**Background**

A rental firm lends machines to contractors who pour floors and yards. Its customers still strike off fresh concrete by hand. It wants a concrete laser screed robot: a four-wheeled, radio-controlled electric machine that drives on the reinforcing mesh and trails a laser-levelled scraper and a vibrating beam. Hirers treat machines roughly, overload them and hose them down late.

**Goals**

- Level 400 m² an hour, at least 1.6 m wide in each pass, to within 5 mm of the laser plane.
- Work where the finished surface lies 50 to 150 mm above the wheels' footing, and lift the head 120 mm clear of the deepest slab.
- Keep all four wheels down when one stands 100 mm higher than its opposite number.
- Turn within a 2.5 m radius, at the middle of the rear axle, without dragging the mesh about.
- Run 6 hours on a charge.

**Constraints**

- 100 machines a year.
- At most 2.6 m long, 2.2 m wide and 420 kg. It passes under 2.1 m with the head fully raised, and is loaded by crane.
- At least 220 mm of clearance under the body.
- A full blade drags with 600 N, and 30 kg of concrete clings to it. Count on a grip of 0.4.
- 48 V, to suit the firm's chargers; rated power 1775 W.
- No energy store that one person has to lift may exceed 25 kg.
- The firm's laser receivers clamp on a round 33.7 mm tube, with their middles about 1.5 m above the finished surface.
- Emergency stop to ISO 13850. No single fault may defeat it, and a lost radio link stops the machine.
- Wet, alkaline slurry and hose washing. Parts worn by concrete are renewed on site with hand tools.

The maker is a builder of site machinery with its own machining, fabrication, finishing and assembly. Its regular suppliers offer castings, forgings, mouldings, profiles, heat treatment, plating, electronics and drive components.

## Design

**What the slab asks of the wheels**

The machine has to pull a full blade over loose steel bars in wet concrete. At 370 kg and a grip of 0.4, four driven wheels can pull at most 0.4 × 370 × 9.81 = 1.45 kN. The blade takes 600 N of that and rolling through slurry takes much of the rest, so I can't leave any wheel undriven.

I choose 640 mm tyres. Each wheel gets a 250 W, 3000 rpm servo on a 250:1 planetary reducer. That gives 12 rpm, or 0.40 m/s, and 0.8 × 250 × 0.8 = 160 N·m. The four together could push 4 × 160 / 0.32 = 2.0 kN, so grip sets the limit and not the motors. The axle shaft runs in two 6206 bearings in its own housing, and only a key joins it to the reducer's hollow output. A knock on the wheel therefore goes mainly into the housing and not into the gears.

Skid steering would need fewer pieces. At the 420 kg limit, though, it would push up to 1.65 kN sideways into the mesh at every turn, so I steer the front wheels. With a 1000 mm wheelbase and kingpins 620 mm apart, locks of 30° inside and 23° outside share one turning centre. The radius is 1000 / tan 30° + 310 = 2.04 m. The steering actuator's 5 kN gives at least 400 N·m, as its lever never falls below 80 mm. One wheel driving at its 175 N·m limit, 130 mm outside its kingpin, asks for 71 N·m.

On a rigid chassis a 100 mm step would lift a wheel and leave its motor idle. Sprung wheels would let the head bob. I hang the front axle on one central pin instead. It rocks 8° each way between rubber bumpers, which is 122 mm across the 880 mm track.

The head hangs far behind the rear axle, so I put the two 23 kg battery packs over the front one. With a loaded blade I estimate 86 kg on the front wheels, and the packs supply 47 kg of it. Placed over the rear axle, they would leave only 39 kg on the front wheels to steer with.

**Holding an edge to the plane**

Levelling with the lift arms alone fails when one rear wheel climbs. A 100 mm step over the 850 mm track tilts a 1.8 m blade by 212 mm from end to end. So each end gets its own receiver, mast and electric cylinder. The masts stand 970 mm apart, and that step asks for 114 mm of difference between them; the cylinders have 200 mm. Each cylinder lifts about 480 N and overcomes some 280 N of guide friction from the drag, against its 1.5 kN.

The left mast is pinned to the scraper. The right one's pin runs in a slot, because the distance between the pins grows by 20 mm at full roll. Flats on the masts' feet, between bronze gibs, hold the blade's pitch.

The coarse height comes from 330 mm arms on a self-locking actuator. A second actuator keeps the masts plumb. The head and its concrete weigh about 115 kg and hang roughly 0.45 m behind the pivot: 0.5 kN·m, against 5 kN × 143 mm = 715 N·m at the worst angle. The pitch actuator spans both joints, so its end switches can't guard the angle. Horns on the arms' tips stop the cross beam instead.

A snag sizes the masts. At the motors' torque limit the wheels could pull 4 × 175 / 0.32 = 2.19 kN. If one blade end catches, the nearer mast takes (900 + 485) / 970 of that, or 3.1 kN. With the cylinder fully down the edge lies 481 mm below the lower bush: 1.5 kN·m, or 570 MPa in a solid 30 mm bar. Plain structural steel would bend. Quenched and tempered 42CrMo4, which yields near 750 MPa, stays straight, and hard chrome lets it slide through wipers in slurry.

Ordinary drag also bends things. With 300 N on each, the masts bend and the 50 × 40 × 3 cross beam twists, by an estimated 8 mrad together. At the beam's finishing edge, 310 mm behind the masts, that makes 2.5 mm of my 5. A 40 mm mast would cure only its own share. I put a second tilt sensor on the scraper, and the pitch actuator takes the error out during a pass.

The vibrating beam is an aluminium extrusion, 2.0 m long, on two pairs of parallel links. Rubber-footed screws set its depth, so it can ride up but can't sink below grade. The scraper's edge stands 4 mm above the sole, for what the beam compacts. Thick lips on the extrusion lift its first bending mode to an estimated 110 Hz, well above the vibrator's 50 Hz.

**Building a hundred a year**

At this volume I avoid tooling apart from the extrusion die. The frame, arms and scraper are sawn tube and laser-cut plate, welded and then reamed or faced where they must line up. The sill takes the head's whole moment with open ends, so it is 5 mm S355 where the other frame tubes are 3 mm S235. Covers are folded sheet. Hub housings, shafts and pins are turned.

Tyres, rims, gear motors, actuators, grade cylinders, receivers and drivers are bought. Most electric units are sealed in themselves, so the body only sheds water and drains. Six differently keyed plugs join the head to the rear wall. The front motors' leads are clipped to knuckle and rail, with a loop between for steering and rocking. Two contactors in series cut the drives through a two-channel relay that watches two buttons and the radio's stop contacts.

Assembly runs from the coated frame to the axle, drives, electrics and panels, then the arms, cross beam, masts, scraper and beam, and last the wheels and covers. The front cover lifts off alone, and each battery comes straight out from under one strap. The wear strip is held by nine screws and can be turned over. The blade above it is held to the scraper's spine by eighteen M6 screws, as a welded one couldn't be renewed on site. The spine, a 30 × 120 mm tube, is stiff enough without it: a full blade bends its ends by less than 0.1 mm. A snag at one end puts 2.19 kN × 415 mm = 0.91 kN·m into the tube, or about 125 MPa.

**Against the brief**

- Width of pass: met, 1.8 m struck off.
- 400 m² an hour: to be tested. It needs a mean of 0.06 m/s from a machine that does 0.40.
- 5 mm: not met until the controller corrects for lean, and then to be tested. A rear wheel on a 100 mm step leans the masts 6.8° sideways, which raises the edge by 1410 × (1 - cos 6.8°) = 10 mm. The controller must correct this by the cross beam's tilt sensor.
- Slab depth and lift: met. Arms and cylinders raise the head 308 mm, which leaves 158 mm over a 150 mm slab.
- 100 mm step: met, 122 mm. Fully rocked at full lock, I estimate under 10 mm between tyre and body, which must be measured with caked tyres.
- Turning: met, 2.04 m.
- Six hours: to be tested. 4.8 kWh allows 800 W from new packs, and I estimate 700 W; their ageing must be worked out.
- Size: met, at 2.29 m long (about 2.35 m on full lock), 2.0 m wide and 1.90 m high with everything raised.
- Mass: met, 370 kg. Crane loading: to be tested, on four M12 lifting eyes. Two may carry it all, and hold 2 × 240 = 480 kg at 45° if they share it evenly, where M10 eyes would hold only 2 × 170 = 340 kg. The rear one takes more, so its share must be worked out. The rings, drawn crosswise, must be turned toward the hook. The covers lift off over them through 60 mm holes.
- Clearance: met, 252 mm under the drive plates.
- Drag, load and grip: to be tested. I estimate 1.19 kN of drag and rolling against 1.33 kN of grip, because part of the head rests on the concrete. This is the thinnest margin.
- 48 V: met. 1775 W: not met until a cap is in the controller, as all motor ratings add up to 1900 W. When everything runs, it must hold the four wheel motors to 1775 - 900 = 875 W, which slows them. Three of the other motors run only now and then; the sustained draw is to be tested.
- Battery lift: met, 23 kg. Receivers: met, at 1.5 m on 33.7 mm tube.
- Stop function, washing and slurry: to be tested. The stop circuit's single faults must first be worked through. The main fuse's holder is sealed to IP65, as a splash-proof one wouldn't stand the hose. The stop buttons, isolator, charge socket, status lamp, antenna and tilt sensors still need a class as good. Alkaline slurry attacks the beam's aluminium where its paint wears off, and the unpainted hub housings, mast guides and couplings. A trial in slurry must show how long they and the bare beam last.
- Wearing parts: met. The wear strip, blade, end plates and vibrating beam all unscrew.

Two weak spots come from snags. In reverse at peak torque I estimate 345 MPa in the sill's corners, too near the 355 MPa yield for an estimate. And if the wheels found full grip with the pitch actuator at its 80 mm lever, 2.19 × 0.52 / 0.08 = 14 kN would exceed the 10 kN that its screw holds. Both stay open: with the head down, the controller must hold each wheel to 110 N·m. That still gives 1.38 kN of pull, but puts only 9 kN on the screw. The sill must be worked out again at that limit.

The power cap, torque limit and lean correction are controller settings, which the model that follows can't show. They must be in before you get the first machine.

design.py (build123d, millimetres) builds the pieces and their assembly, and ends with product, the parts list, where each made piece names the folder of its shop programs. Its other words: bodies: what moves as one, the first standing still; joins: how the copies of a body hold; joints: a tree, each at 0 in the pose drawn; stops: copies that meet at the end of a range; loops: pins that close a linkage; couples: gears, screws, belts and cables; rolls: how it runs on the floor; cables: drawn only; order: each copy with the way it comes from, and how far; show: about six seconds of the product at work; along: threaded on before the wire is fixed; yearly: how many are made in a year; spec: the ratings, loads, sizes and flows of such a product; drives: what moves each axis; tools: tool points with their payload; unit: two parts of one bought reducer or screw. Part 1 of 6:

FILE: design.py
"""Concrete laser screed robot: a four-wheel battery carrier that trails a laser-levelled scraper and a vibrating beam.

x runs along the screed, +y is forward, and the origin lies on the floor under the rear axle.
"""

import math

from build123d import *


SIDES = (-1, 1)  # left, right
UP, DOWN, LEFT, RIGHT, AHEAD, BACK = (0, 0, 1), (0, 0, -1), (-1, 0, 0), (1, 0, 0), (0, 1, 0), (0, -1, 0)
CLEAR = {3: 3.4, 4: 4.5, 5: 5.5, 6: 6.6, 8: 9, 10: 11, 12: 13.5}  # ISO 273 clearance holes
FITTED = {6: 6.2, 8: 8.2, 12: 12.2}  # for bolts that locate
VENT = 4.5  # in closed tubes
RIVET_NUTS = {5: (7, 1.5, 7), 6: (9, 2, 8)}  # hole, bulge, thread; they take the screws in tube and sheet
M5_SEAT, M6_SEAT = RIVET_NUTS[5][0], RIVET_NUTS[6][0]
LEAD_IN, CORNER_GAP = 0.5, 0.3

# ---- Wheels
TYRE_D, TYRE_W, TRACK, WHEELBASE = 640, 200, 850, 1000
FRONT_SPREAD = 15  # each front wheel stands out by this, to clear the body at full lock with the axle rocked
AXLE_Z = TYRE_D / 2
TREAD_PITCHES, TREAD_DEPTH = 20, 15  # the crown blocks' sipes are left out
BEAD_R, BEAD_X, RIM_LIP_R, RIM_WELL_R, RIM_WALL = 152, 80, 178, 134, 3  # 12 inch rim
DISC_T, DISC_SLOTS, DISC_SLOT_R, DISC_SLOT = 4, 6, 94, (34, 60)
STUD_PCD, HUB_PILOT = 100, 56  # 4 x M10 wheel face

# ---- Wheel drive, measured outward from its plate's outer face
MOUNT_X, MOUNT_T, MOUNT_BORE, MOUNT_PCD = 270, 8, 80.4, 100
FRONT_MOUNT_X = MOUNT_X + FRONT_SPREAD
BEARING_BORE, BEARING_D, BEARING_W = 30, 62, 16  # 6206
INNER_BEARING, OUTER_BEARING = 8, 72
HUB_START = OUTER_BEARING + BEARING_W
HOUSING_D, HOUSING_FLANGE_D, HOUSING_FLANGE_T, HOUSING_END = 80, 116, 12, 100
SEAL_BORE, SEAL_D, SEAL_W = 40, 55, 8
CIRCLIP_GROOVE_D, CIRCLIP_GROOVE_W, CIRCLIP_T = 65, 2.15, 2  # DIN 472, 62
HUB_D, HUB_T, HUB_FACE, HUB_END = 128, 10, 125, 135
SHAFT_D, SHAFT_START, SHAFT_COLLAR_D, SHAFT_END = 25, -45, 37, 165
KEY_W, KEY_H, KEY_L, KEY_SUNK, KEY_AT = 8, 7, 32, 4, (-24, 110)  # DIN 6885 A
KEYWAY_TO = SHAFT_D / 2 + 3.3
NUT_THREAD, NUT_PITCH, NUT_RELIEF, RELIEF_D = 20, 1.5, 3, 17.7
SHAFT_WASHER, CASTLE_NUT, SPLIT_PIN = (21, 37, 3), (16, 22, 28, 4.5), 4  # DIN 935: hexagon, height, crown, slot; ISO 1234
SPLIT_PIN_Z = HUB_END + SHAFT_WASHER[2] + sum(CASTLE_NUT[:2]) / 2
REDUCER_SQUARE, REDUCER_END, REDUCER_RATIO = 90, -120, 250
SERVO_SQUARE, SERVO_L, SERVO_PCD, SERVO_PILOT, SERVO_SHAFT = 60, 125, 70, 50, 14  # 60 mm servo flange
SERVO_PLUG, HUB_SCREW_Z, ADAPTER_SQUARE = (46, 0, -102), REDUCER_END + 15, SERVO_SQUARE + 2
SPACER_BORE, SPACER_L = 56, OUTER_BEARING - INNER_BEARING - BEARING_W

# ---- Frame
TUBE_WALL, THIN_WALL = 3, 2.5
SILL_WALL = 5  # the sill's ends are open, and it takes the head's whole moment from the posts to the rails
RAIL_X, RAIL_W, RAIL_H, RAIL_Z = 120, 30, 50, 515
RAIL_TOP, RAIL_BOTTOM = RAIL_Z + RAIL_H / 2, RAIL_Z - RAIL_H / 2
FRAME_X, TAIL_Y, NOSE_Y, SILL = 278, -185, 1273, 50
SILL_Y, RAIL_START, RAIL_END = TAIL_Y + SILL / 2, TAIL_Y + SILL, NOSE_Y - RAIL_W
NOSE_TUBE_L, AXLE_TUBE, AXLE_TUBE_Y = 390, 40, 68
GUSSET_T, DRIVE_GUSSET, DRIVE_GUSSET_Y = 6, (110, 145), 57  # reach and drop
ROOF_Z, EYE_CLEARANCE = 818, 13.5
EYE_PAD, COVER_PAD = (46, 15), (25, 10)  # across, thick: the eyes' pads rise through the covers, which lie on the lower pads
HEADER_Z = ROOF_Z - COVER_PAD[1] - SILL / 2
DECK_T = 3
DECK_Z = RAIL_TOP + DECK_T
BULKHEAD_Y, BULKHEAD_FLANGE, BULKHEAD_FOOT, BULKHEAD_WINDOW = 423, 35, 352, (280, 590, 790, 25)
FRONT_DECK_X, FRONT_DECK_Y, TONGUE_Y = 200, (805, 1268), 752
PAN_X, PAN_Y, PAN_Z, PAN_ENTRY = 130, (420, 795), 295, (30, 420)
WAIST_POST_Y, STAY, STAY_Y, STAY_TOP, EYE_BAR = 562, (40, 18), 110, 750, (290, 50, 10)
LUG_T, LUG_REACH, LUG_R, SMALL_LUG_R = 8, 27, 22, 14

# ---- Body
PANEL_T, PANEL_TOP, SKIRT_Z = 2, 814, 350
REAR_SIDE_X, FRONT_SIDE_X, WAIST_X = FRAME_X + PANEL_T, 205, RAIL_X + RAIL_W / 2 + PANEL_T
CHAMFER_Y, WAIST_Y = 470, (545, 800)
TAIL_SKIRT_Z, ARCH_Y, ARCH_Z, AXLE_GAP_Y, AXLE_GAP_Z = 370, (-100, 400), 400, (850, 1200), 505
COVER_T, BAND_Z, LID_X, LID_Y, LID_CHAMFER_Y = 1.5, 748, 290, (-200, 555), 478
LID_TOP = ROOF_Z + COVER_T
COVER_X, HUMP_Z, HUMP_Y, COVER_NOSE, SEAM = 212, 902, (735, 838, 1234), (1297, 815), 2
COVER_LINE = [(LID_Y[1] + SEAM, LID_TOP), (HUMP_Y[0], LID_TOP), (HUMP_Y[1], HUMP_Z), (HUMP_Y[2], HUMP_Z), COVER_NOSE, (COVER_NOSE[0], BAND_Z)]
REAR_EYE_X, FRONT_EYE_X, FRONT_EYE_Y = 252, 100, 1015
EYE_BAR_TOP = HUMP_Z - COVER_T - COVER_PAD[1]
LAMP_AT, ANTENNA_AT, CHARGE_AT = (-100, 1146), (80, 1075), (985, 580)
STOP_AT, RESET_AT, ISOLATOR_AT, TAIL_STOP_AT = (40, 690), (110, 690), (-60, 690), (225, 640)  # three on the nose and one on the tail
DEVICE_THREAD, DEVICE_HOLE, SOCKET_THREAD, SOCKET_HOLE = 22, 22.5, 20, 20.5  # 22 mm panel devices, M20 panel sockets
WALL_SOCKETS = {"lift": (-200, 715, 17), "pitch": (200, 715, 17), "left grade": (-200, 645, 23), "right grade": (130, 660, 23),
                "vibrator": (-80, 660, 17), "sensor": (-140, 660, 12)}  # x, z, and the thread of the M12, M17 or M23 plug
TOP_SCREW_Z = 728
POST_SCREWS_Z, BULKHEAD_SCREW_Y, BULKHEAD_SCREWS_Z = (570, TOP_SCREW_Z), 444, (372, 470, 575, TOP_SCREW_Z)
WAIST_SCREWS_Y, NOSE_SCREW_Y, NOSE_SCREWS_Z = (600, 750), 1256, (400, TOP_SCREW_Z)
TAIL_SCREW_X, NOSE_SCREW_X = 150, 90
LID_SCREW, GUTTER_SCREW, HUMP_SCREW_X = (200, 405), (100, 592), 45
PANEL_HOLE, EYE_HOLE = 7.5, 60  # wide, for the tolerance of the welded frame; the covers lift off over the eyes
SEAL_STRIP, LEDGE_W, LID_SEAL_Y, COVER_SEAL_Y = (10, 6), 16, (-130, 380), (625, 725)  # foam, squeezed by a third on a ledge of the panel
GUTTER_X, GUTTER_Y, GUTTER_Z = 205, (547, 577, 605), 801  # under the seam of lid and cover

# ---- Front axle
KINGPIN_X, KINGPIN_D, KNUCKLE_Z, KNUCKLE_T, KNUCKLE_W = FRONT_MOUNT_X + 25, 30, 385, 10, 144
KNUCKLE_TOP = KNUCKLE_Z + KNUCKLE_T
KNUCKLE_GUSSET, GUSSET_Y = (45, 80), 63
KING_BUSH, KING_THRUST, KING_WASHER = (KINGPIN_D, 38, 25), (KINGPIN_D + 0.2, 48, 2), (21, 60, 4)  # bore, outside, length
KING_PLAY, KING_CHROME = 0.06, 0.02  # the play of the plated journal; a mandrel sizes the axle's bronze bushes after pressing
WIPER_H, WIPER_GRIP, NIPPLE = 5, (0.4, 0.1), (6, 5.5)  # a wiper's lip and its case are tight by so much; the nipple's thread and its length
AXLE_BEAM, AXLE_WALL, KING_BLOCK_H = 50, 4, 70
ROCK_Z = KNUCKLE_TOP + KING_THRUST[2] + KING_BLOCK_H / 2
KING_SHOULDER = KNUCKLE_T + KING_BLOCK_H + 2 * KING_THRUST[2] + 0.5
ANCHOR_ROOT, DOUBLER = (-50, 100), (170, 40, 6)  # the long root and the doubler lead the steering force into the tube's top and bottom: 150 MPa at 5 kN
OUTER_LOCK, INNER_LOCK = 23, 30  # of the two wheels in the tightest turn, either way
LOCK_STOP, LOCK_STOP_X = (20, 20, 30), 60  # it meets the axle so far inboard of the kingpin
TIE_ARM, STEER_ARM, ANCHOR_X = (-45, -106), (-15, 100), 115  # outboard and ahead of the kingpin
TIE_X, TIE_Y, TIE_Z = KINGPIN_X + TIE_ARM[0], WHEELBASE + TIE_ARM[1], KNUCKLE_TOP + 10.5
TIE_D, TIE_END, TIE_RELIEF = 16, 33, (9.5, 3.5)  # it buckles at 23 kN; with a wheel trapped the actuator puts 9.7 kN into it at most
TIE_THREAD, TIE_PITCH, ROD_END_L, ROD_END_BALL_W = 12, 1.75, 50, 16  # ISO 12240-4 K, M12
TIE_L = 2 * (TIE_X - 30)
FORK_GAP, FORK_CHEEK_T, FORK_POST, FORK_REACH, FORK_TURNS = 25, 6, 20, 38, (-40, 18)  # the actuator's forks, on the knuckle and on the axle
STEER_Y, STEER_Z = WHEELBASE + STEER_ARM[1], KNUCKLE_TOP + FORK_GAP / 2
ROCK_D, ROCK_BOSS_D, ROCK_BOSS_L, BUMPER_H = 25, 40, 100, 15
ROCK_BUSH, ROCK_BOSS_HOLE = (ROCK_D, 30, 32, 35, 2.5), ROCK_BOSS_D + 0.25  # bore, outside, length, flange, its thickness
ROCK_GAP = ROCK_BOSS_L + 2 * ROCK_BUSH[4] + 1.5
PIVOT_D, PIN_D, PIN_PLAY, CLIP_PLAY, END_PLAY = 16, 12, 0.05, 0.05, 0.5
SHIM_T = 2  # under each clip; a thinner one is fitted where the plates and their coat come out thick
PIVOT_BUSH = (PIVOT_D, 18, 12, 24, 1)

# ---- Lift linkage
ARM_X, ARM_L, ARM_DROP, ARM_W, ARM_H, ARM_EYE_L = 230, 330, 7, 25, 50, 35
ARM_GAPS = [ARM_W + 2 * PIVOT_BUSH[4] + play for play in (2.5, 8)]  # the left forks locate the arms; the right ones take up the weldments' tolerance
ARM_TIE, ARM_TIE_AT, LIFT_POINT = 40, -225, (-ARM_L, 0)
PITCH_RANGE, HORN_L, HORN_H = (-34, 36), 62, (12, 23)  # from the arms; horns at their tips stop the cross beam at both ends
PIVOT_Y, PIVOT_Z, ANCHOR_Z = TAIL_Y - LUG_REACH, RAIL_Z, 790
TIP_Y, TIP_Z = PIVOT_Y - ARM_L * math.cos(math.radians(ARM_DROP)), PIVOT_Z - ARM_L * math.sin(math.radians(ARM_DROP))
ACTUATOR_X, ACTUATOR_EYE = 32, 24
SHORT_ACTUATOR, LONG_ACTUATOR = (340, 200), (370, 200)  # closed length, stroke
TUBE_SEAT, PISTON_AT, PISTON_L, ROD_OUT, ACTUATOR_GLAND = 60, 80, 16, 25, (31, 45, 50)

# ---- Cross beam, guides and masts, measured from the masts' line: the beam and guides at the height of the arm tips, the masts, hoods and receivers on the floor
MAST_X, MAST_D, MAST_FOOT, MAST_TOP, UPPER_MAST_D, UPPER_MAST_L = 485, 30, 50, 960, 33.7, 735
UPPER_MAST_WALL, GUIDE_WALL, HOOD_WALL = 1.6, 6, 2
MAST_L, MAST_LEAD, MAST_SINK = MAST_TOP - MAST_FOOT, (1.5, 5), 10.5  # tapered ends and countersunk holes spare the wipers' lips
GIB_GAP = 20
TONGUE_T, TONGUE_L, TONGUE_RAMP = GIB_GAP - PIN_PLAY, 98, 30  # two flats on the mast's foot, and the angle at which they begin and end
BLOCK, GUIDE_PLATE_T, GUIDE_BOLT = (80, 70, 90), 8, (29, 35)
DOWEL, DOWEL_X = (6, 14), 15  # two set each guide block parallel to the other
CROSS_L, CROSS_W, CROSS_H = 1070, 40, 50
CROSS_BACK = BLOCK[1] / 2 + GUIDE_PLATE_T
CROSS_FRONT = CROSS_BACK + CROSS_W
MAST_Y = TIP_Y - LUG_REACH - CROSS_FRONT
PITCH_POINT = (-2, 72)
GUIDE_D, GUIDE_L, COLLAR_D, COLLAR_H = 50, 268, 64, 40
CAP_T, CAP_PCD, CAP_SCREW = 2, 56, (4, 10)
GUIDE_BUSH_D, GUIDE_BUSH_L, GUIDE_BUSH_FLANGE, MAST_HOLE = 40, 20, (46, 3), MAST_D + 3
GUIDE_SEAT, GUIDE_BORE, GUIDE_PRESS = GUIDE_BUSH_L + WIPER_H, 48, 0.06  # the tube's turned ends are pressed into block and collar
COLLAR_SEAT = GUIDE_BUSH_FLANGE[1] + WIPER_H
GUIDE_FOOT = -BLOCK[2] / 2 + GUIDE_SEAT + GUIDE_BUSH_FLANGE[1]
COLLAR_TOP = GUIDE_FOOT + GUIDE_L + COLLAR_SEAT
BLOCK_SET_Z, COLLAR_SET = 25, 24
BASE_T, BASE_REACH, BLOCK_SCREWS = 8, 155, [(x, y) for x in (-29, 29) for y in (-24, 2)]
CYLINDER_X, CYLINDER_SHOULDER, CYLINDER_TOP, CYLINDER_MOTOR_X, BELT_CASE_H = 65, 208, 450, 60, 58
CYLINDER_SCREWS = [(x, y) for x in (-12, 74) for y in (-16, 16)]
GRADE_RANGE, GRADE_ROD_L, GRADE_STUD = (-50, 150), 368, (12, 24)
COUPLING, COUPLING_H, COUPLING_Z, COUPLING_SCREWS = 45, 60, 832, (12, 43)
COUPLING_BORES, COUPLING_STEP, COUPLING_SLIT = (MAST_D + 0.1, UPPER_MAST_D + 0.1), 25, 2
HOOD_D, HOOD_L, HOOD_TOP, HOOD_CAP_T, HOOD_PAD_W = 45, 260, 978, 6, 16  # the hood never leaves its barrel, so it can't shear a finger
RECEIVER, RECEIVER_Z, RECEIVER_OFFSET, RECEIVER_PLUG = (85, 75, 180), 1415, 66, 32
GRADE_PLUG = (0, -34, 24)
TILT_X, TILT_SCREW, TILT_GLAND = 300, 32, (0, -28, 12)  # a second sensor sits behind the middle of the scraper
JUNCTION_BOX, JUNCTION_SCREW, GLAND_L, GLAND_Z = (230, 46, 44), 137, 12, 26
ELBOW_X, ELBOW_Y, TOP_GLAND = -100, 40, 76
LEAD_D, LEAD_CLIPS_X, CLIP_TAB = 8, {"left grade": -150, "vibrator": -66, "right grade": 130}, (14, 2)  # motor leads and their clips
LEAD_LUG, LEAD_LUG_AT, LEAD_LUG_SCREW, RAIL_CLIP_Y = (50, 20, 6), (62, 352), 28, 880  # the front motors' leads are clipped to knuckle and rail

# ---- Scraper and vibrating beam, measured from the masts' line on the floor
SCRAPER_L, SCRAPER_BACK, SPINE_W, SPINE_H, SCRAPER_TOP = 1800, 35, 30, 120, 170
BLADE_T, BLADE_EDGE, BLADE_KNEE, BLADE_RAKE, BLADE_LIP = 4, 4, 62, 25, 50  # the edge stands above the beam's sole by what the beam compacts
BLADE_L, BLADE_SCREWS_Z = SCRAPER_L - 7, (75, 145)  # two rows of screws, so that the blade can be renewed on site
STRIP, STRIP_SLOT, STRIP_BOLTS = (60, 4), (17, CLEAR[8]), [215 * k for k in range(-4, 5)]  # the wear strip is set true in its slots, and turned over when worn
RAKE_SIN, RAKE_COS = math.sin(math.radians(BLADE_RAKE)), math.cos(math.radians(BLADE_RAKE))
STRIP_AT = (BLADE_KNEE - BLADE_EDGE + BLADE_T * RAKE_SIN) / RAKE_COS - STRIP[0] / 2  # down the lip from the knee
END_PLATE_T, END_PLATE_FRONT, END_PLATE_TOP, END_CAP_T, END_SCREWS_Z = 3, 170, 205, 8, (78, 142)
SOCKET, SOCKET_Z, SOCKET_RIB, MAST_PIN_Z, MAST_FLOAT = (80, 40, 80), 55, (10, 27), 95, 20
SOCKET_WALL, MAST_SLOT, MAST_BUSH = 5, (MAST_FLOAT + PIN_D + 8, PIN_D + 0.1), (PIN_D, 14, 15)
GIB_W, GIB_T, GIB_EAR, GIB_SCREW, GIB_SCREW_AT = 64, 4, 6, (6, 16), (22, 28)  # gibs on the mast's flats hold the scraper's pitch, and the pin only its weight
SOCKET_FRONT = GIB_GAP / 2 + GIB_T + SOCKET_WALL
LINK_X, LINK_L, LINK_W, LINK_H, LINK_Y, LINK_Z = 385, 105, 30, 20, 13, (105, 165)
LINK_BUSH, LINK_END, LINK_BOLT, STOP_SCREW = (PIN_D, 14, 12, 20, 1), 14, (6, 55), (8, 40)
BUFFER, STOP_BAR, STOP_BOLT_Y, STOP_Z = (25, 10), (30, 12), 8, 136  # the float screw's rubber foot, and the flat bar that it stands on
CHEEK_T, CHEEK_R, LINK_STOP, FLOAT_ANGLE = 5, 15, 45, 13.8
CHEEK_GAP = LINK_W + 2 * LINK_BUSH[4] + 1  # as bolted up on the sleeves; the cheeks are welded 0.5 wider, and spring shut
# Stiff bobbins hold the beam's pitch (2650 N m a radian), and the soft feet of the float screws isolate it. It bounces at 13 Hz, sways at 18 and
# rocks at 29, and the hangers ring at 130, all clear of the vibrator's 50; 85 N of the shaking reach the scraper, against 185 N of weight.
HANGER_Y, HANGER_W, BOBBINS_Y, BOBBIN, BOBBIN_STUD = (-255, -125), 56, (-230, -150), (30, 20), 20
BEAM_L, BEAM_Y, BEAM_T, BEAM_H, BEAM_END = 2000, (-310, -80), 4, 75, (90, 30)
SKI_R, RIB_Y, BEAM_LIP = 45, -133, (35, 8)  # the lips put the first bending mode at 110 Hz, twice the vibrator's 50
SADDLE_T, SADDLE_FOOT, SADDLE_BOLT_Z, SADDLE_BOLT_Y, SADDLE_SLOT = 6, 36, 50, -113, (13, CLEAR[8])
SADDLE_TOP, SADDLE_BEND = BEAM_H + SADDLE_T, 1.5 * SADDLE_T
SADDLE_W, SADDLE_BOLTS, WIDE_SADDLE_W, WIDE_SADDLE_BOLTS = 110, (-34, 34), 260, (-100, -40, 40, 100)
BEAM_BOLTS = [s * LINK_X + x for s in SIDES for x in SADDLE_BOLTS] + list(WIDE_SADDLE_BOLTS)
HANGER_Z = SADDLE_TOP + BOBBIN[1]
VIBRATOR_Y, VIBRATOR_H, VIBRATOR_R, VIBRATOR_FOOT_T = sum(BEAM_Y) / 2, 43, 38, 10
VIBRATOR_L, VIBRATOR_CAP, VIBRATOR_GLAND = 96, 32, (0, VIBRATOR_R + 18, 0)
VIBRATOR_BOLTS = [(x, y) for x in (-30, 30) for y in (-52, 52)]

# ---- Electrics
BATTERY, BATTERIES_Y = (300, 150, 285), [FRONT_EYE_Y + s * 110 for s in SIDES]  # over the front axle, which they load against the head
TRAY_T, TRAY_H, MAT_T, MAT_H, MAT_PLAY = 2, 40, 3, 35, 0.3  # the rubber lining gives by the tray's tolerance
TRAY = [size / 2 + MAT_PLAY + MAT_T for size in BATTERY[:2]]  # inside, from its middle
BATTERY_Z = DECK_Z + TRAY_T + MAT_T
BATTERY_TOP, BATTERY_POSTS, HANDLE, HANDLE_Y = BATTERY_Z + BATTERY[2], [(-124, -36), (-124, 36)], (130, 36, 12), 52  # plus, minus
STRAP, STRAP_ROD_X, STRAP_ROD_L = (354, 40, 14), 165, 330
STRAP_PAD, STRAP_GAP = (280, 30, 6), 4  # foam, squeezed by a third
DUCT, DUCT_X, DUCT_Y = (25, 80, 1.5), 186, (850, 1175)  # on the deck beside the batteries
UNIT_SCREWS, UNIT_FOOT = [(x, y) for x in (-85, 85) for y in (-40, 40)], 4
UNIT_PLUGS, PLUG_H, POST_H = [(x, y) for x in (60, 20, -20) for y in (-40, -20, 0, 20, 40)], 14, 10
WHEEL_DRIVERS, GRADE_DRIVER_AT = [(0, 488, 0), (0, 680, 0)], (170, -65, 180)  # x, y, turn; the wheels' drivers lie in the belly pan
DC_DRIVERS = [(-170, -65, 0), (170, 65, 180)]  # lift and pitch, steering and vibrator
CONVERTER, DISTRIBUTOR, SAFETY_RELAY = (-170, 195, 0), (-170, 330, 0), (0, -30, 90)
SMALL_SCREW, CONTACTORS, FUSE, RADIO = 42, [(-186, 28), (-186, 100)], (0, 775), (0, 120)
GROMMET_HOLE, DECK_GROMMET = 28, (40, 1224)  # a ready-made lead's plugs pass the hole, and the split grommet goes on afterwards
BOX, BOX_AT, BOX_T, BOX_CORNER, BOX_COVER_H, BOX_MOUNT_H = (180, 220, 50), (170, 256), 5, 20, 12, 15
BOX_Z = DECK_Z + BOX_MOUNT_H
BOX_MOUNTS = [(x * 72, y * (BOX[1] / 2 + 10)) for x in SIDES for y in SIDES]
BOX_SCREWS = [(x * (BOX[0] / 2 - 8), y * (BOX[1] / 2 - 8)) for x in SIDES for y in SIDES]  # outside the gasket
BOX_ENTRIES, BOX_ENTRY_Z, BOX_THREAD = [25 * k for k in range(-3, 4)], 26, 12
GASKET, GASKET_GROOVE = (2, 2.5), (3.2, 2)  # wide, high: squeezed by a fifth
BOARD, BOARD_CORNER, BOARD_X, BOARD_Z = (110, 140, 1.6), 3, 26, 14
BOARD_HOLES, BOARD_HEADERS = [(x, y) for x in (-50, 50) for y in (-65, 65)], [18 * k for k in range(-3, 4)]
PEG_D, PEG_X, PEG_SPREADS = 3, -50.3, (0, 4.7, 0, 7.7, 0, 4.7, 0)  # the pegs of the Micro-Fit 3.0 headers


# ---- Shapes that many pieces share

def outline(*corners):
    """A flat shape through corners (x, y), or (x, y, radius) where they are rounded."""
    with BuildSketch() as shape:
        Polygon(*[c[:2] for c in corners], align=None)
        for x, y, radius in (c for c in corners if len(c) == 3):
            fillet(shape.vertices().sort_by_distance((x, y, 0))[0], radius)
    return shape.sketch


def symmetric(*half):
    """An outline through the corners of its right half, from the bottom up."""
    return outline(*half, *[(-x, *rest) for x, *rest in half[::-1]])


def taut(*rounds):
    """The shape inside a string drawn anticlockwise round circles (x, y, radius)."""
    runs = []
    for (x0, y0, r0), (x1, y1, r1) in zip(rounds, rounds[1:] + rounds[:1]):
        turn = math.atan2(y1 - y0, x1 - x0) - math.acos((r0 - r1) / math.hypot(x1 - x0, y1 - y0))
        out = Vector(math.cos(turn), math.sin(turn))
        runs.append((Vector(x0, y0) + out * r0, Vector(x1, y1) + out * r1))
    with BuildSketch() as shape:
        with BuildLine():
            for (start, end), (onward, _) in zip(runs, runs[1:] + runs[:1]):
                Line(start, end)
                if (onward - end).length > 1e-6:
                    TangentArc(end, onward, tangent=end - start)
        make_face()
    return shape.sketch


def folded(line, thickness, radius):
    """The section of sheet that lies to the left of a line and is bent at its corners to an inside radius."""
    ways = [(Vector(b) - Vector(a)).normalized() for a, b in zip(line, line[1:])]
    near, far = [], []
    for point, before, after in zip(line, ways[:1] + ways, ways + ways[-1:]):
        mitre = Vector(-before.Y - after.Y, before.X + after.X) * (thickness / (1 + before.dot(after)))
        turn = before.cross(after).Z
        radii = ([], []) if abs(turn) < 1e-9 else ([radius + thickness], [radius]) if turn > 0 else ([radius], [radius + thickness])
        near.append((*point, *radii[0]))
        far.append((point[0] + mitre.X, point[1] + mitre.Y, *radii[1]))
    return outline(*near, *far[::-1])


def panel(x0, x1, y0, y1, radius=0):
    """A rectangle between its edges."""
    return outline(*[(x, y, radius) if radius else (x, y) for x, y in ((x0, y0), (x1, y0), (x1, y1), (x0, y1))])


def discs(points, d):
    with BuildSketch() as shape:
        with Locations(*points):
            Circle(d / 2)
    return shape.sketch


def slots(points, length, width):
    """Round-ended, and long in y."""
    with BuildSketch() as shape:
        with Locations(*points):
            SlotOverall(length, width, rotation=90)
    return shape.sketch


def hexagon(flats):
    with BuildSketch() as shape:
        RegularPolygon(flats / 2, 6, major_radius=False)
    return shape.sketch


def hollow_section(width, height, wall):
    """Cold-formed rectangular tube."""
    with BuildSketch() as shape:
        RectangleRounded(width, height, 1.5 * wall)
        RectangleRounded(width - 2 * wall, height - 2 * wall, 0.5 * wall, mode=Mode.SUBTRACT)
    return shape.sketch


def prism(shape, axis, start, end, mode=Mode.ADD):
    """Extrudes a shape drawn in (y, z), (x, z) or (x, y) along the third axis."""
    plane, way = {"x": (Plane.YZ.offset(start), RIGHT), "y": (Plane.XZ.offset(-start), AHEAD), "z": (Plane.XY.offset(start), UP)}[axis]
    extrude(plane * shape, end - start, dir=way, mode=mode)


def pocket(shape, axis, start, end):
    prism(shape, axis, start, end, Mode.SUBTRACT)


def holes(points, d, axis, start, end):
    pocket(discs(points, d), axis, start, end)


def spin(profile, mode=Mode.ADD):
    """Revolves a profile of (radius, z) corners about z."""
    revolve(Plane.XZ * outline(*profile), Axis.Z, mode=mode)


def circle_of(pcd, count=4):
    return [(pcd / 2 * math.cos(a), pcd / 2 * math.sin(a)) for a in (math.tau * (k + 0.5) / count for k in range(count))]


def flanged_tray(corners, depth, thickness, open_edge=None):
    """A floor on z = 0 with a wall folded up from each edge of an anticlockwise outline, and relieved corners."""
    setback, relief, floor = 2 * thickness, thickness, []
    ways = [(Vector(b) - Vector(a)).normalized() for a, b in zip(corners, corners[1:] + corners[:1])]
    for k, way in enumerate(ways):
        start, end = Vector(corners[k]), Vector(corners[(k + 1) % len(ways)])
        if k == open_edge:
            continue
        inward, length = Vector(-way.Y, way.X), (end - start).length
        mitres = [0 if j % len(ways) == open_edge else math.tan(math.radians(way.get_angle(ways[j % len(ways)]) / 2)) for j in (k - 1, k + 1)]
        bend = [m and setback * m + relief for m in mitres]
        wall = [m and thickness * m + CORNER_GAP for m in mitres]
        floor += [tuple(start + way * bend[0] + inward * setback)[:2], tuple(end - way * bend[1] + inward * setback)[:2]]
        across = Plane(start, x_dir=inward, z_dir=way)
        extrude(across.offset(bend[0]) * folded([(0, depth), (0, 0), (2 * setback, 0)], thickness, thickness), length - sum(bend), dir=way)
        extrude(across.offset(wall[0]) * panel(0, thickness, setback, depth), length - sum(wall), dir=way)
    prism(outline(*floor), "z", 0, thickness)


# ---- Frame: a weldment of tube and plate

def make_rail():
    with BuildPart() as rail:
        prism(hollow_section(RAIL_W, RAIL_H, TUBE_WALL), "y", 0, RAIL_END - RAIL_START)
        holes([(y - RAIL_START, 0) for y in WAIST_SCREWS_Y], M6_SEAT, "x", -RAIL_W, RAIL_W)
        holes([(0, WHEELBASE - RAIL_START)], M6_SEAT, "z", -RAIL_H, 0)
        holes([(0, RAIL_CLIP_Y - CLIP_TAB[0] - RAIL_START)], M5_SEAT, "z", -RAIL_H, 0)
    return rail.part


def make_sill(header=False):
    """The lower cross tube of the rear wall, or the upper one, which the lifting eyes and the lid's screws reach into."""
    with BuildPart() as sill:
        prism(hollow_section(SILL, SILL, TUBE_WALL if header else SILL_WALL), "x", -FRAME_X, FRAME_X)
        holes([(s * TAIL_SCREW_X, 0) for s in SIDES], M6_SEAT, "y", -SILL, 0)
        if header:
            holes([(s * REAR_EYE_X, 0) for s in SIDES], EYE_CLEARANCE, "z", 0, SILL)
            holes([(s * LID_SCREW[0], 0) for s in SIDES], M6_SEAT, "z", 0, SILL)
    return sill.part


def make_header():
    return make_sill(header=True)


def make_rear_post():
    with BuildPart() as post:
        prism(hollow_section(RAIL_W, SILL, TUBE_WALL), "z", 0, HEADER_Z - SILL / 2 - RAIL_TOP)
        holes([(0, z - RAIL_TOP) for z in POST_SCREWS_Z], M6_SEAT, "x", -RAIL_W, RAIL_W)
    return post.part


def make_nose_tube():
    with BuildPart() as tube:
        prism(hollow_section(RAIL_W, RAIL_H, TUBE_WALL), "x", -NOSE_TUBE_L / 2, NOSE_TUBE_L / 2)
        holes([(s * NOSE_SCREW_X, 0) for s in SIDES], M6_SEAT, "y", 0, RAIL_W)
    return tube.part


def vented_tube(size, length):
    """A square tube along x whose ends are welded shut."""
    with BuildPart() as tube:
        prism(hollow_section(size, size, TUBE_WALL), "x", -length / 2, length / 2)
        holes([(0, 0)], VENT, "z", -size, 0)
    return tube.part


def make_axle_tube():
    return vented_tube(AXLE_TUBE, 2 * (MOUNT_X - MOUNT_T))


def drive_mount(shape):
    """A plate with the bore and bolt circle of a hub housing."""
    with BuildPart() as plate:
        extrude(shape, MOUNT_T)
        Hole(MOUNT_BORE / 2)
        with Locations(*circle_of(MOUNT_PCD)):
            Hole(CLEAR[8] / 2)
    return plate.part


def make_drive_plate():
    half, top = AXLE_TUBE_Y + AXLE_TUBE / 2 + 8, RAIL_BOTTOM - AXLE_Z + 8
    return drive_mount(taut((0, 0, 68), (half - 6, top - 50, 6), (half - 6, top - 6, 6), (6 - half, top - 6, 6), (6 - half, top - 50, 6)))


def gusset(reach, drop):
    """Its corner is cut back to clear the weld that it crosses."""
    with BuildPart() as plate:
        extrude(outline((0, -8), (0, -drop), (8, -drop), (reach, -8), (reach, 0), (8, 0)), GUSSET_T)
    return plate.part


def make_drive_gusset():
    return gusset(*DRIVE_GUSSET)


def holed_plate(shape, d, thickness, points=((0, 0),)):
    with BuildPart() as plate:
        extrude(shape, thickness)
        with Locations(*points):
            Hole(d / 2)
    return plate.part


def pinned_plate(shape, d, thickness=LUG_T, pins=((0, 0),)):
    """A plate with reamed pin holes, chamfered at both mouths."""
    with BuildPart() as plate:
        add(holed_plate(shape, d, thickness, pins))
        chamfer([e for e in plate.edges().filter_by(GeomType.CIRCLE) if e.is_closed], LEAD_IN)
    return plate.part


def make_rock_bracket():
    half, low, top = RAIL_X - RAIL_W / 2, RAIL_BOTTOM - ROCK_Z, RAIL_TOP - ROCK_Z - 5
    return pinned_plate(taut((0, 0, 30), (half, low, 0), (half, top, 0), (-half, top, 0), (-half, low, 0)), ROCK_D)


def make_arm_lug():
    return pinned_plate(taut((0, 0, LUG_R - 2), (LUG_REACH, 2 - LUG_R, 0), (LUG_REACH, LUG_R - 2, 0)), PIVOT_D)


def make_actuator_lug():
    low, top = HEADER_Z - 20 - ANCHOR_Z, HEADER_Z + 21 - ANCHOR_Z
    return pinned_plate(taut((0, 0, SMALL_LUG_R), (LUG_REACH, low, 0), (LUG_REACH, top, 0)), PIN_D)


def make_eye_pad():
    return holed_plate(discs([(0, 0)], EYE_PAD[0]), 12, EYE_PAD[1])


def make_cover_pad():
    half = COVER_PAD[0] / 2
    return holed_plate(panel(-half, half, -half, half, 4), 6, COVER_PAD[1])


def unit_screws(*units):
    return [(x + v, y + u) if turn == 90 else (x + u, y + v) for x, y, turn in units for u, v in UNIT_SCREWS]


def ear_screws(*devices):
    return [(x + s * SMALL_SCREW, y) for x, y in devices for s in SIDES]


BOX_FEET = [(BOX_AT[0] + x, BOX_AT[1] + y) for x, y in BOX_MOUNTS]
REAR_DECK_SCREWS = unit_screws(GRADE_DRIVER_AT, *DC_DRIVERS, CONVERTER, DISTRIBUTOR, SAFETY_RELAY) + ear_screws(*CONTACTORS, RADIO)
FRONT_DECK_SCREWS, PAN_SCREWS = ear_screws(FUSE), unit_screws(*WHEEL_DRIVERS)
STRAP_RODS = [(s * STRAP_ROD_X, y) for y in BATTERIES_Y for s in SIDES]


def make_rear_deck():
    half, notch = FRAME_X - 1, FRAME_X - RAIL_W - 8
    with BuildPart() as deck:
        extrude(symmetric((notch, SILL_Y), (notch, RAIL_START + 8, 3), (half, RAIL_START + 8, 3), (half, BULKHEAD_Y - 8, 3), (half - 8, BULKHEAD_Y)), DECK_T)
        with Locations(*REAR_DECK_SCREWS, *BOX_FEET):
            Hole(M5_SEAT / 2)
    return deck.part


def make_front_deck():
    """The posts of the lifting eyes pass through it, and stand on the rails themselves."""
    (rear, front), tongue = FRONT_DECK_Y, RAIL_X + 10
    with BuildPart() as deck:
        extrude(symmetric((tongue, TONGUE_Y, 6), (tongue, rear, 3), (FRONT_DECK_X, rear, 6), (FRONT_DECK_X, front, 6)), DECK_T)
        for s in SIDES:
            pocket(Pos(s * RAIL_X, FRONT_EYE_Y) * panel(-RAIL_W / 2 - 4, RAIL_W / 2 + 4, -RAIL_H / 2 - 4, RAIL_H / 2 + 4, 5), "z", 0, DECK_T)
        holes(FRONT_DECK_SCREWS, M5_SEAT, "z", 0, DECK_T)
        holes(STRAP_RODS, M6_SEAT, "z", 0, DECK_T)
        holes([DECK_GROMMET], GROMMET_HOLE, "z", 0, DECK_T)
    return deck.part


def make_corner_deck():
    """Shuts the body's chamfered corner against spray from below."""
    rear, outer, front = BULKHEAD_Y + DECK_T, FRAME_X - 2 * DECK_T, WAIST_Y[0] - 5
    with BuildPart() as deck:
        extrude(outline((RAIL_X, rear), (outer, rear), (outer, CHAMFER_Y, 3), (outer - front + CHAMFER_Y, front, 3), (RAIL_X, front, 3)), DECK_T)
    return deck.part


def window(grown=0):
    width, low, high, radius = BULKHEAD_WINDOW
    return panel(-width / 2 - grown, width / 2 + grown, low - grown, high + grown, radius + grown)


def make_bulkhead():
    """Stands astride the rails; the rear side panels and the lid are screwed to its flanges."""
    shoulder, straddle = ROOF_Z - 12, RAIL_X + RAIL_W / 2 + 0.5
    with BuildPart() as wall:
        prism(folded([(-FRAME_X, BULKHEAD_FLANGE), (-FRAME_X, 0), (FRAME_X, 0), (FRAME_X, BULKHEAD_FLANGE)], DECK_T, DECK_T), "z", BULKHEAD_FOOT, shoulder)
        prism(folded([(DECK_T, shoulder), (DECK_T, ROOF_Z), (-BULKHEAD_FLANGE, ROOF_Z)], DECK_T, DECK_T), "x", 12 - FRAME_X, FRAME_X - 12)
        pocket(panel(-straddle, straddle, 0, RAIL_TOP), "y", -1, DECK_T + 1)
        pocket(window(), "y", -1, DECK_T + 1)
        holes([(BULKHEAD_SCREW_Y - BULKHEAD_Y, z) for z in BULKHEAD_SCREWS_Z], M6_SEAT, "x", -FRAME_X, FRAME_X)
        holes([(s * LID_SCREW[0], LID_SCREW[1] - BULKHEAD_Y) for s in SIDES], M6_SEAT, "z", shoulder, ROOF_Z)
    return wall.part


def make_belly_pan():
    depth = RAIL_BOTTOM - PAN_Z
    with BuildPart() as pan:
        prism(folded([(-PAN_X, depth), (-PAN_X, 0), (PAN_X, 0), (PAN_X, depth)], DECK_T, DECK_T), "y", *PAN_Y)
        holes([(s * (PAN_X - 22), y) for s in SIDES for y in (PAN_Y[0] + 25, PAN_Y[1] - 25)], 12.5, "z", 0, DECK_T)  # drains
        holes(PAN_SCREWS, M5_SEAT, "z", 0, DECK_T)
    return pan.part


def make_battery_tray():
    x, y = [half + TRAY_T for half in TRAY]
    with BuildPart() as tray:
        flanged_tray([(-x, -y), (x, -y), (x, y), (-x, y)], TRAY_H, TRAY_T)
    return tray.part


def make_tray_end():
    """Shuts the belly pan; its tongue rises between the rails to the deck, and two wheel motors' leads pass through it."""
    half, depth, tongue = PAN_X - DECK_T, RAIL_BOTTOM - PAN_Z - DECK_T, RAIL_X - RAIL_W / 2 - 0.5
    shape = symmetric((half, 0, DECK_T + 1), (half, depth), (tongue, depth), (tongue, depth + RAIL_H))
    return holed_plate(shape, GROMMET_HOLE, DECK_T, [(s * PAN_ENTRY[0], PAN_ENTRY[1] - PAN_Z - DECK_T) for s in SIDES])


def make_front_post():
    with BuildPart() as post:
        prism(hollow_section(RAIL_W, RAIL_H, TUBE_WALL), "z", 0, EYE_BAR_TOP - EYE_BAR[2] - RAIL_TOP)
        holes([(0, 30)], VENT, "y", 0, RAIL_H)
    return post.part


def make_waist_post():
    """Carries the gutter, and takes the waist panel's top screw."""
    with BuildPart() as post:
        prism(hollow_section(RAIL_W, RAIL_W, TUBE_WALL), "z", 0, GUTTER_Z - RAIL_TOP)
        holes([(0, TOP_SCREW_Z - RAIL_TOP)], M6_SEAT, "x", 0, RAIL_W)
    return post.part


def make_side_stay():
    """An angle on the deck's edge, for the middle screw of the rear side panel; the left one is turned about."""
    width, flange = STAY
    with BuildPart() as stay:
        prism(folded([(0, -width / 2), (0, width / 2), (-flange, width / 2)], DECK_T, DECK_T), "z", 0, STAY_TOP - DECK_Z)
        holes([(0, TOP_SCREW_Z - DECK_Z)], M6_SEAT, "x", -DECK_T, 0)
    return stay.part


def make_eye_bar():
    length, width, thickness = EYE_BAR
    screws = [(s * x, 0) for s in SIDES for x in (FRONT_EYE_X, HUMP_SCREW_X)]
    return holed_plate(panel(-length / 2, length / 2, -width / 2, width / 2, 5), EYE_CLEARANCE, thickness, screws)


# ---- Body panels and covers: the covers' skirts shed rain, the body drains downward, and the electric units are sealed in themselves

REAR_SIDE_SCREWS = [*[(SILL_Y, z) for z in POST_SCREWS_Z], (STAY_Y, TOP_SCREW_Z), *[(BULKHEAD_SCREW_Y, z) for z in BULKHEAD_SCREWS_Z]]
WAIST_SCREWS = [*[(y, RAIL_Z) for y in WAIST_SCREWS_Y], (WAIST_POST_Y, TOP_SCREW_Z)]


def seal_ledge(x, start, end):
    """Folds a side panel's top edge inward, between two relief notches."""
    foot = PANEL_TOP - 4 * PANEL_T
    pocket(panel(start - 3, end + 3, foot, ROOF_Z), "x", x - PANEL_T, x)
    prism(folded([(x, foot), (x, PANEL_TOP), (x - LEDGE_W, PANEL_TOP)], PANEL_T, PANEL_T), "y", start, end)


def make_right_rear_side():
    with BuildPart() as side:
        prism(folded([(REAR_SIDE_X, TAIL_Y - PANEL_T), (REAR_SIDE_X, CHAMFER_Y), (FRONT_SIDE_X, WAIST_Y[0]), (WAIST_X + 1, WAIST_Y[0])], PANEL_T, PANEL_T), "z", SKIRT_Z, PANEL_TOP)
        pocket(outline((TAIL_Y - 10, 0), (ARCH_Y[1], 0), (ARCH_Y[1], ARCH_Z, 10), (ARCH_Y[0] + 30, ARCH_Z, 10), (ARCH_Y[0], TAIL_SKIRT_Z, 10), (TAIL_Y - 10, TAIL_SKIRT_Z)), "x", FRAME_X - 1, REAR_SIDE_X + 1)
        seal_ledge(REAR_SIDE_X, *LID_SEAL_Y)
        holes(REAR_SIDE_SCREWS, PANEL_HOLE, "x", FRAME_X, REAR_SIDE_X)
    return side.part


def make_left_rear_side():
    with BuildPart() as side:
        add(mirror(make_right_rear_side(), Plane.YZ, mode=Mode.PRIVATE))
    return side.part


def make_right_front_side():
    """The waist, into which the steered tyre swings, and the flank ahead of it."""
    with BuildPart() as side:
        prism(folded([(WAIST_X, WAIST_Y[0] - 4), (WAIST_X, WAIST_Y[1]), (FRONT_SIDE_X, WAIST_Y[1]), (FRONT_SIDE_X, NOSE_Y + PANEL_T)], PANEL_T, PANEL_T), "z", SKIRT_Z, PANEL_TOP)
        pocket(panel(*AXLE_GAP_Y, 0, AXLE_GAP_Z, 25), "x", FRONT_SIDE_X - 5, FRONT_SIDE_X + 1)
        pocket(panel(WAIST_Y[0] - 20, GUTTER_Y[2] + 4, GUTTER_Z - 4, ROOF_Z + 10, 4), "x", 0, WAIST_X + 1)
        seal_ledge(WAIST_X, *COVER_SEAL_Y)
        holes(WAIST_SCREWS + [(NOSE_SCREW_Y, z) for z in NOSE_SCREWS_Z], PANEL_HOLE, "x", 0, FRONT_SIDE_X)
    return side.part


def make_left_front_side():
    with BuildPart() as side:
        add(mirror(make_right_front_side(), Plane.YZ, mode=Mode.PRIVATE))
        holes([CHARGE_AT], DEVICE_HOLE, "x", -FRONT_SIDE_X, 0)
    return side.part


def make_tail_panel():
    fork = ACTUATOR_X + FORK_GAP / 2 + LUG_T + 6
    with BuildPart() as tail:
        prism(folded([(0, PANEL_TOP), (0, TAIL_SKIRT_Z), (25, TAIL_SKIRT_Z)], PANEL_T, PANEL_T), "x", 0.5 - FRAME_X, FRAME_X - 0.5)
        for s, gap in zip(SIDES, ARM_GAPS):
            lugs = gap / 2 + LUG_T + 6
            pocket(panel(s * ARM_X - lugs, s * ARM_X + lugs, PIVOT_Z - 26, PIVOT_Z + 26, 4), "y", 0, PANEL_T)
        pocket(panel(-fork, fork, HEADER_Z - 26, PANEL_TOP + 10, 4), "y", 0, PANEL_T)
        holes([(s * TAIL_SCREW_X, z) for s in SIDES for z in (RAIL_Z, HEADER_Z)], PANEL_HOLE, "y", 0, PANEL_T)
        holes([socket[:2] for socket in WALL_SOCKETS.values()], SOCKET_HOLE, "y", 0, PANEL_T)
        holes([TAIL_STOP_AT], DEVICE_HOLE, "y", 0, PANEL_T)
    return tail.part


def make_nose_panel():
    half = FRONT_SIDE_X - PANEL_T
    with BuildPart() as nose:
        prism(folded([(half, -32), (half, 0), (-half, 0), (-half, -32)], PANEL_T, PANEL_T), "z", SKIRT_Z, PANEL_TOP)
        holes([(NOSE_SCREW_Y - NOSE_Y - PANEL_T, z) for z in NOSE_SCREWS_Z], M6_SEAT, "x", -half, half)
        holes([(s * NOSE_SCREW_X, RAIL_Z) for s in SIDES], PANEL_HOLE, "y", -PANEL_T, 0)
        holes([STOP_AT, RESET_AT, ISOLATOR_AT], DEVICE_HOLE, "y", -PANEL_T, 0)
    return nose.part


def make_lid():
    """Lies on its back, as it is folded."""
    depth, fork = LID_TOP - BAND_Z, ACTUATOR_X + FORK_GAP / 2 + LUG_T + 10
    half = [(LID_X, LID_Y[0]), (LID_X, LID_CHAMFER_Y), (COVER_X + 1, LID_Y[1])]
    with BuildPart() as lid:
        flanged_tray(half + [(-x, y) for x, y in half[::-1]], depth, COVER_T, open_edge=2)
        pocket(panel(-fork, fork, 11, depth + 10, 4), "y", LID_Y[0], LID_Y[0] + COVER_T)
        holes([(s * REAR_EYE_X, SILL_Y) for s in SIDES], EYE_HOLE, "z", 0, COVER_T)
        holes([(s * LID_SCREW[0], y) for s in SIDES for y in (LID_SCREW[1], SILL_Y)], PANEL_HOLE, "z", 0, COVER_T)
    return lid.part


def make_lid_gutter():
    """Part of the frame, so that lid and cover each come off alone. It catches what runs through their seam, and spills it outside the waist."""
    rear, front, flange = GUTTER_Y
    with BuildPart() as gutter:
        line = [(rear, ROOF_Z - 2), (rear, GUTTER_Z), (front, GUTTER_Z), (front, ROOF_Z - PANEL_T), (flange, ROOF_Z - PANEL_T)]
        prism(folded(line, PANEL_T, PANEL_T), "x", -GUTTER_X, GUTTER_X)
        holes([(s * GUTTER_SCREW[0], GUTTER_SCREW[1]) for s in SIDES], M6_SEAT, "z", GUTTER_Z, ROOF_Z)
    return gutter.part


def make_cover_top():
    with BuildPart() as top:
        prism(folded(COVER_LINE[::-1], COVER_T, 2 * COVER_T), "x", COVER_T - COVER_X, COVER_X - COVER_T)
        holes([(s * FRONT_EYE_X, FRONT_EYE_Y) for s in SIDES], EYE_HOLE, "z", LID_TOP, HUMP_Z)
        holes([LAMP_AT, ANTENNA_AT], DEVICE_HOLE, "z", LID_TOP, HUMP_Z)
        holes([(s * x, y) for s in SIDES for x, y in (GUTTER_SCREW, (HUMP_SCREW_X, FRONT_EYE_Y))], PANEL_HOLE, "z", ROOF_Z, HUMP_Z)
    return top.part

def make_cover_cheek():
    first, foot, *knees, last = COVER_LINE
    with BuildPart() as cheek:
        extrude(outline(first, (*foot, 2 * COVER_T), *[(*k, 3 * COVER_T) for k in knees], last, (first[0], BAND_Z)), COVER_T)
    return cheek.part


def make_battery_strap():
    """A channel across the battery's top, drawn down on two rods."""
    length, width, height = STRAP
    with BuildPart() as strap:
        prism(folded([(-width / 2, height), (-width / 2, 0), (width / 2, 0), (width / 2, height)], TRAY_T, TRAY_T), "x", -length / 2, length / 2)
        holes([(s * STRAP_ROD_X, 0) for s in SIDES], PANEL_HOLE, "z", 0, TRAY_T)
    return strap.part


def make_board():
    with BuildPart() as board:
        with BuildSketch():
            RectangleRounded(*BOARD[:2], BOARD_CORNER)
        extrude(amount=BOARD[2])
        with Locations(*BOARD_HOLES):
            Hole(3.2 / 2)
        holes(sorted({(PEG_X, y + s * spread / 2) for y, spread in zip(BOARD_HEADERS, PEG_SPREADS) for s in SIDES}), PEG_D, "z", 0, BOARD[2])
    return board.part


# ---- Hub unit, the same at all four wheels: z runs outward from the plate

SPIGOT = 0.5 - MOUNT_T
HOUSING_OUTSIDE = [(HOUSING_D / 2 - 1, SPIGOT), (HOUSING_D / 2, SPIGOT + 1), (HOUSING_D / 2, 0), (HOUSING_FLANGE_D / 2 - 1, 0), (HOUSING_FLANGE_D / 2, 1),
                   (HOUSING_FLANGE_D / 2, HOUSING_FLANGE_T - 1), (HOUSING_FLANGE_D / 2 - 1, HOUSING_FLANGE_T), (HOUSING_D / 2, HOUSING_FLANGE_T),
                   (HOUSING_D / 2, HOUSING_END - 2), (HOUSING_D / 2 - 2, HOUSING_END)]
HOUSING_INSIDE = [(BEARING_D / 2 + 1, SPIGOT), (BEARING_D / 2, SPIGOT + 1), (BEARING_D / 2, HUB_START), (SEAL_D / 2 - 1.5, HUB_START), (SEAL_D / 2 - 1.5, HOUSING_END - SEAL_W),
                  (SEAL_D / 2, HOUSING_END - SEAL_W), (SEAL_D / 2, HOUSING_END - 0.8), (SEAL_D / 2 + 0.8, HOUSING_END)]


def make_hub_housing():
    with BuildPart() as housing:
        spin(HOUSING_OUTSIDE + HOUSING_INSIDE[::-1])
        holes([(0, 0)], CIRCLIP_GROOVE_D, "z", INNER_BEARING - CIRCLIP_GROOVE_W, INNER_BEARING)
        holes(circle_of(MOUNT_PCD), CLEAR[8], "z", 0, HOUSING_FLANGE_T)
    return housing.part


def stepped(*steps):
    """A shaft's outline from (diameter, from, to) lengths, with a lead-in chamfer on each corner that stands out."""
    line = []
    for k, (d, start, end) in enumerate(steps):
        before, after = steps[k - 1][0] if k else 0, steps[k + 1][0] if k + 1 < len(steps) else 0
        first, last = min(1, max(d - before, 0) / 4), min(1, max(d - after, 0) / 4)
        line += [(d / 2 - first, start), (d / 2, start + first)] if first else [(d / 2, start)]
        line += [(d / 2, end - last), (d / 2 - last, end)] if last else [(d / 2, end)]
    return line


def solid_of(line):
    return [(0, line[0][1]), *line, (0, line[-1][1])]


THREAD_START = HUB_END - 1
SEAT_D, BEARING_SEATS = BEARING_BORE + 0.01, [(INNER_BEARING - 1, INNER_BEARING + BEARING_W), (OUTER_BEARING, HUB_START - 0.5)]  # k5
SHAFT_LINE = stepped((SHAFT_D - 0.03, SHAFT_START, BEARING_SEATS[0][0]), (SEAT_D, *BEARING_SEATS[0]), (SHAFT_COLLAR_D, BEARING_SEATS[0][1], OUTER_BEARING), (SEAT_D, *BEARING_SEATS[1]),
                     (SHAFT_D - 0.03, BEARING_SEATS[1][1], THREAD_START), (NUT_THREAD, THREAD_START, SHAFT_END))


SPACER_LINE = stepped((BEARING_D - 0.3, 0, SPACER_L))


def make_bearing_spacer():
    """Keeps the outer rings as far apart as the shaft's collar keeps the inner ones."""
    with BuildPart() as spacer:
        spin(SPACER_LINE + bored(SPACER_BORE, 0, SPACER_L)[::-1])
    return spacer.part


def key_shape(z):
    with BuildSketch() as shape:
        with Locations((0, z)):
            SlotOverall(KEY_L, KEY_W, rotation=90)
    return shape.sketch


def make_axle_shaft():
    with BuildPart() as shaft:
        spin(solid_of(SHAFT_LINE))
        holes([(0, 0)], NUT_THREAD + 1, "z", THREAD_START, THREAD_START + NUT_RELIEF)
        prism(discs([(0, 0)], RELIEF_D), "z", THREAD_START, THREAD_START + NUT_RELIEF)
        for z in KEY_AT:
            pocket(key_shape(z), "x", SHAFT_D / 2 - KEY_SUNK, SHAFT_D)
        holes([(0, SPLIT_PIN_Z)], SPLIT_PIN, "x", -SHAFT_D, SHAFT_D)
    return shaft.part


HUB_LINE = stepped((SEAL_BORE, HUB_START, HUB_FACE - HUB_T), (HUB_D, HUB_FACE - HUB_T, HUB_FACE), (HUB_PILOT - 0.1, HUB_FACE, HUB_END))


def bored(d, start, end, lead=LEAD_IN):
    """The outline of a through bore with both mouths chamfered."""
    return [(d / 2 + lead, start), (d / 2, start + lead), (d / 2, end - lead), (d / 2 + lead, end)]


def make_hub():
    with BuildPart() as hub:
        spin(HUB_LINE + bored(SHAFT_D, HUB_START, HUB_END)[::-1])
        pocket(panel(0, KEYWAY_TO, -KEY_W / 2, KEY_W / 2), "z", HUB_START, HUB_END)
        holes(circle_of(STUD_PCD), 10, "z", HUB_FACE - HUB_T, HUB_FACE)
    return hub.part


# ---- Front axle and steering

def make_axle_beam():
    half = KINGPIN_X - AXLE_BEAM / 2
    with BuildPart() as beam:
        prism(hollow_section(AXLE_BEAM, AXLE_BEAM, AXLE_WALL), "x", -half, half)
        holes([(0, 0)], ROCK_BOSS_HOLE, "y", -AXLE_BEAM, AXLE_BEAM)
        holes([(s * half / 2, 0) for s in SIDES], VENT, "z", -AXLE_BEAM, 0)
    return beam.part


def make_rock_boss():
    with BuildPart() as boss:
        Cylinder(ROCK_BOSS_D / 2, ROCK_BOSS_L)
        spin(solid_of(bored(ROCK_BUSH[1], -ROCK_BOSS_L / 2, ROCK_BOSS_L / 2)), Mode.SUBTRACT)
    return boss.part


def make_kingpin_block():
    """One bore takes both bushes and both seals; the nipple feeds the room between the bushes."""
    with BuildPart() as block:
        Box(AXLE_BEAM, AXLE_BEAM, KING_BLOCK_H)
        spin(solid_of(bored(KING_BUSH[1], -KING_BLOCK_H / 2, KING_BLOCK_H / 2)), Mode.SUBTRACT)
        holes([(0, 0)], NIPPLE[0], "y", -AXLE_BEAM, 0)
    return block.part


def make_axle_doubler():
    length, width, thickness = DOUBLER
    with BuildPart() as doubler:
        extrude(panel(-length / 2, length / 2, -width / 2, width / 2, 8), thickness)
    return doubler.part
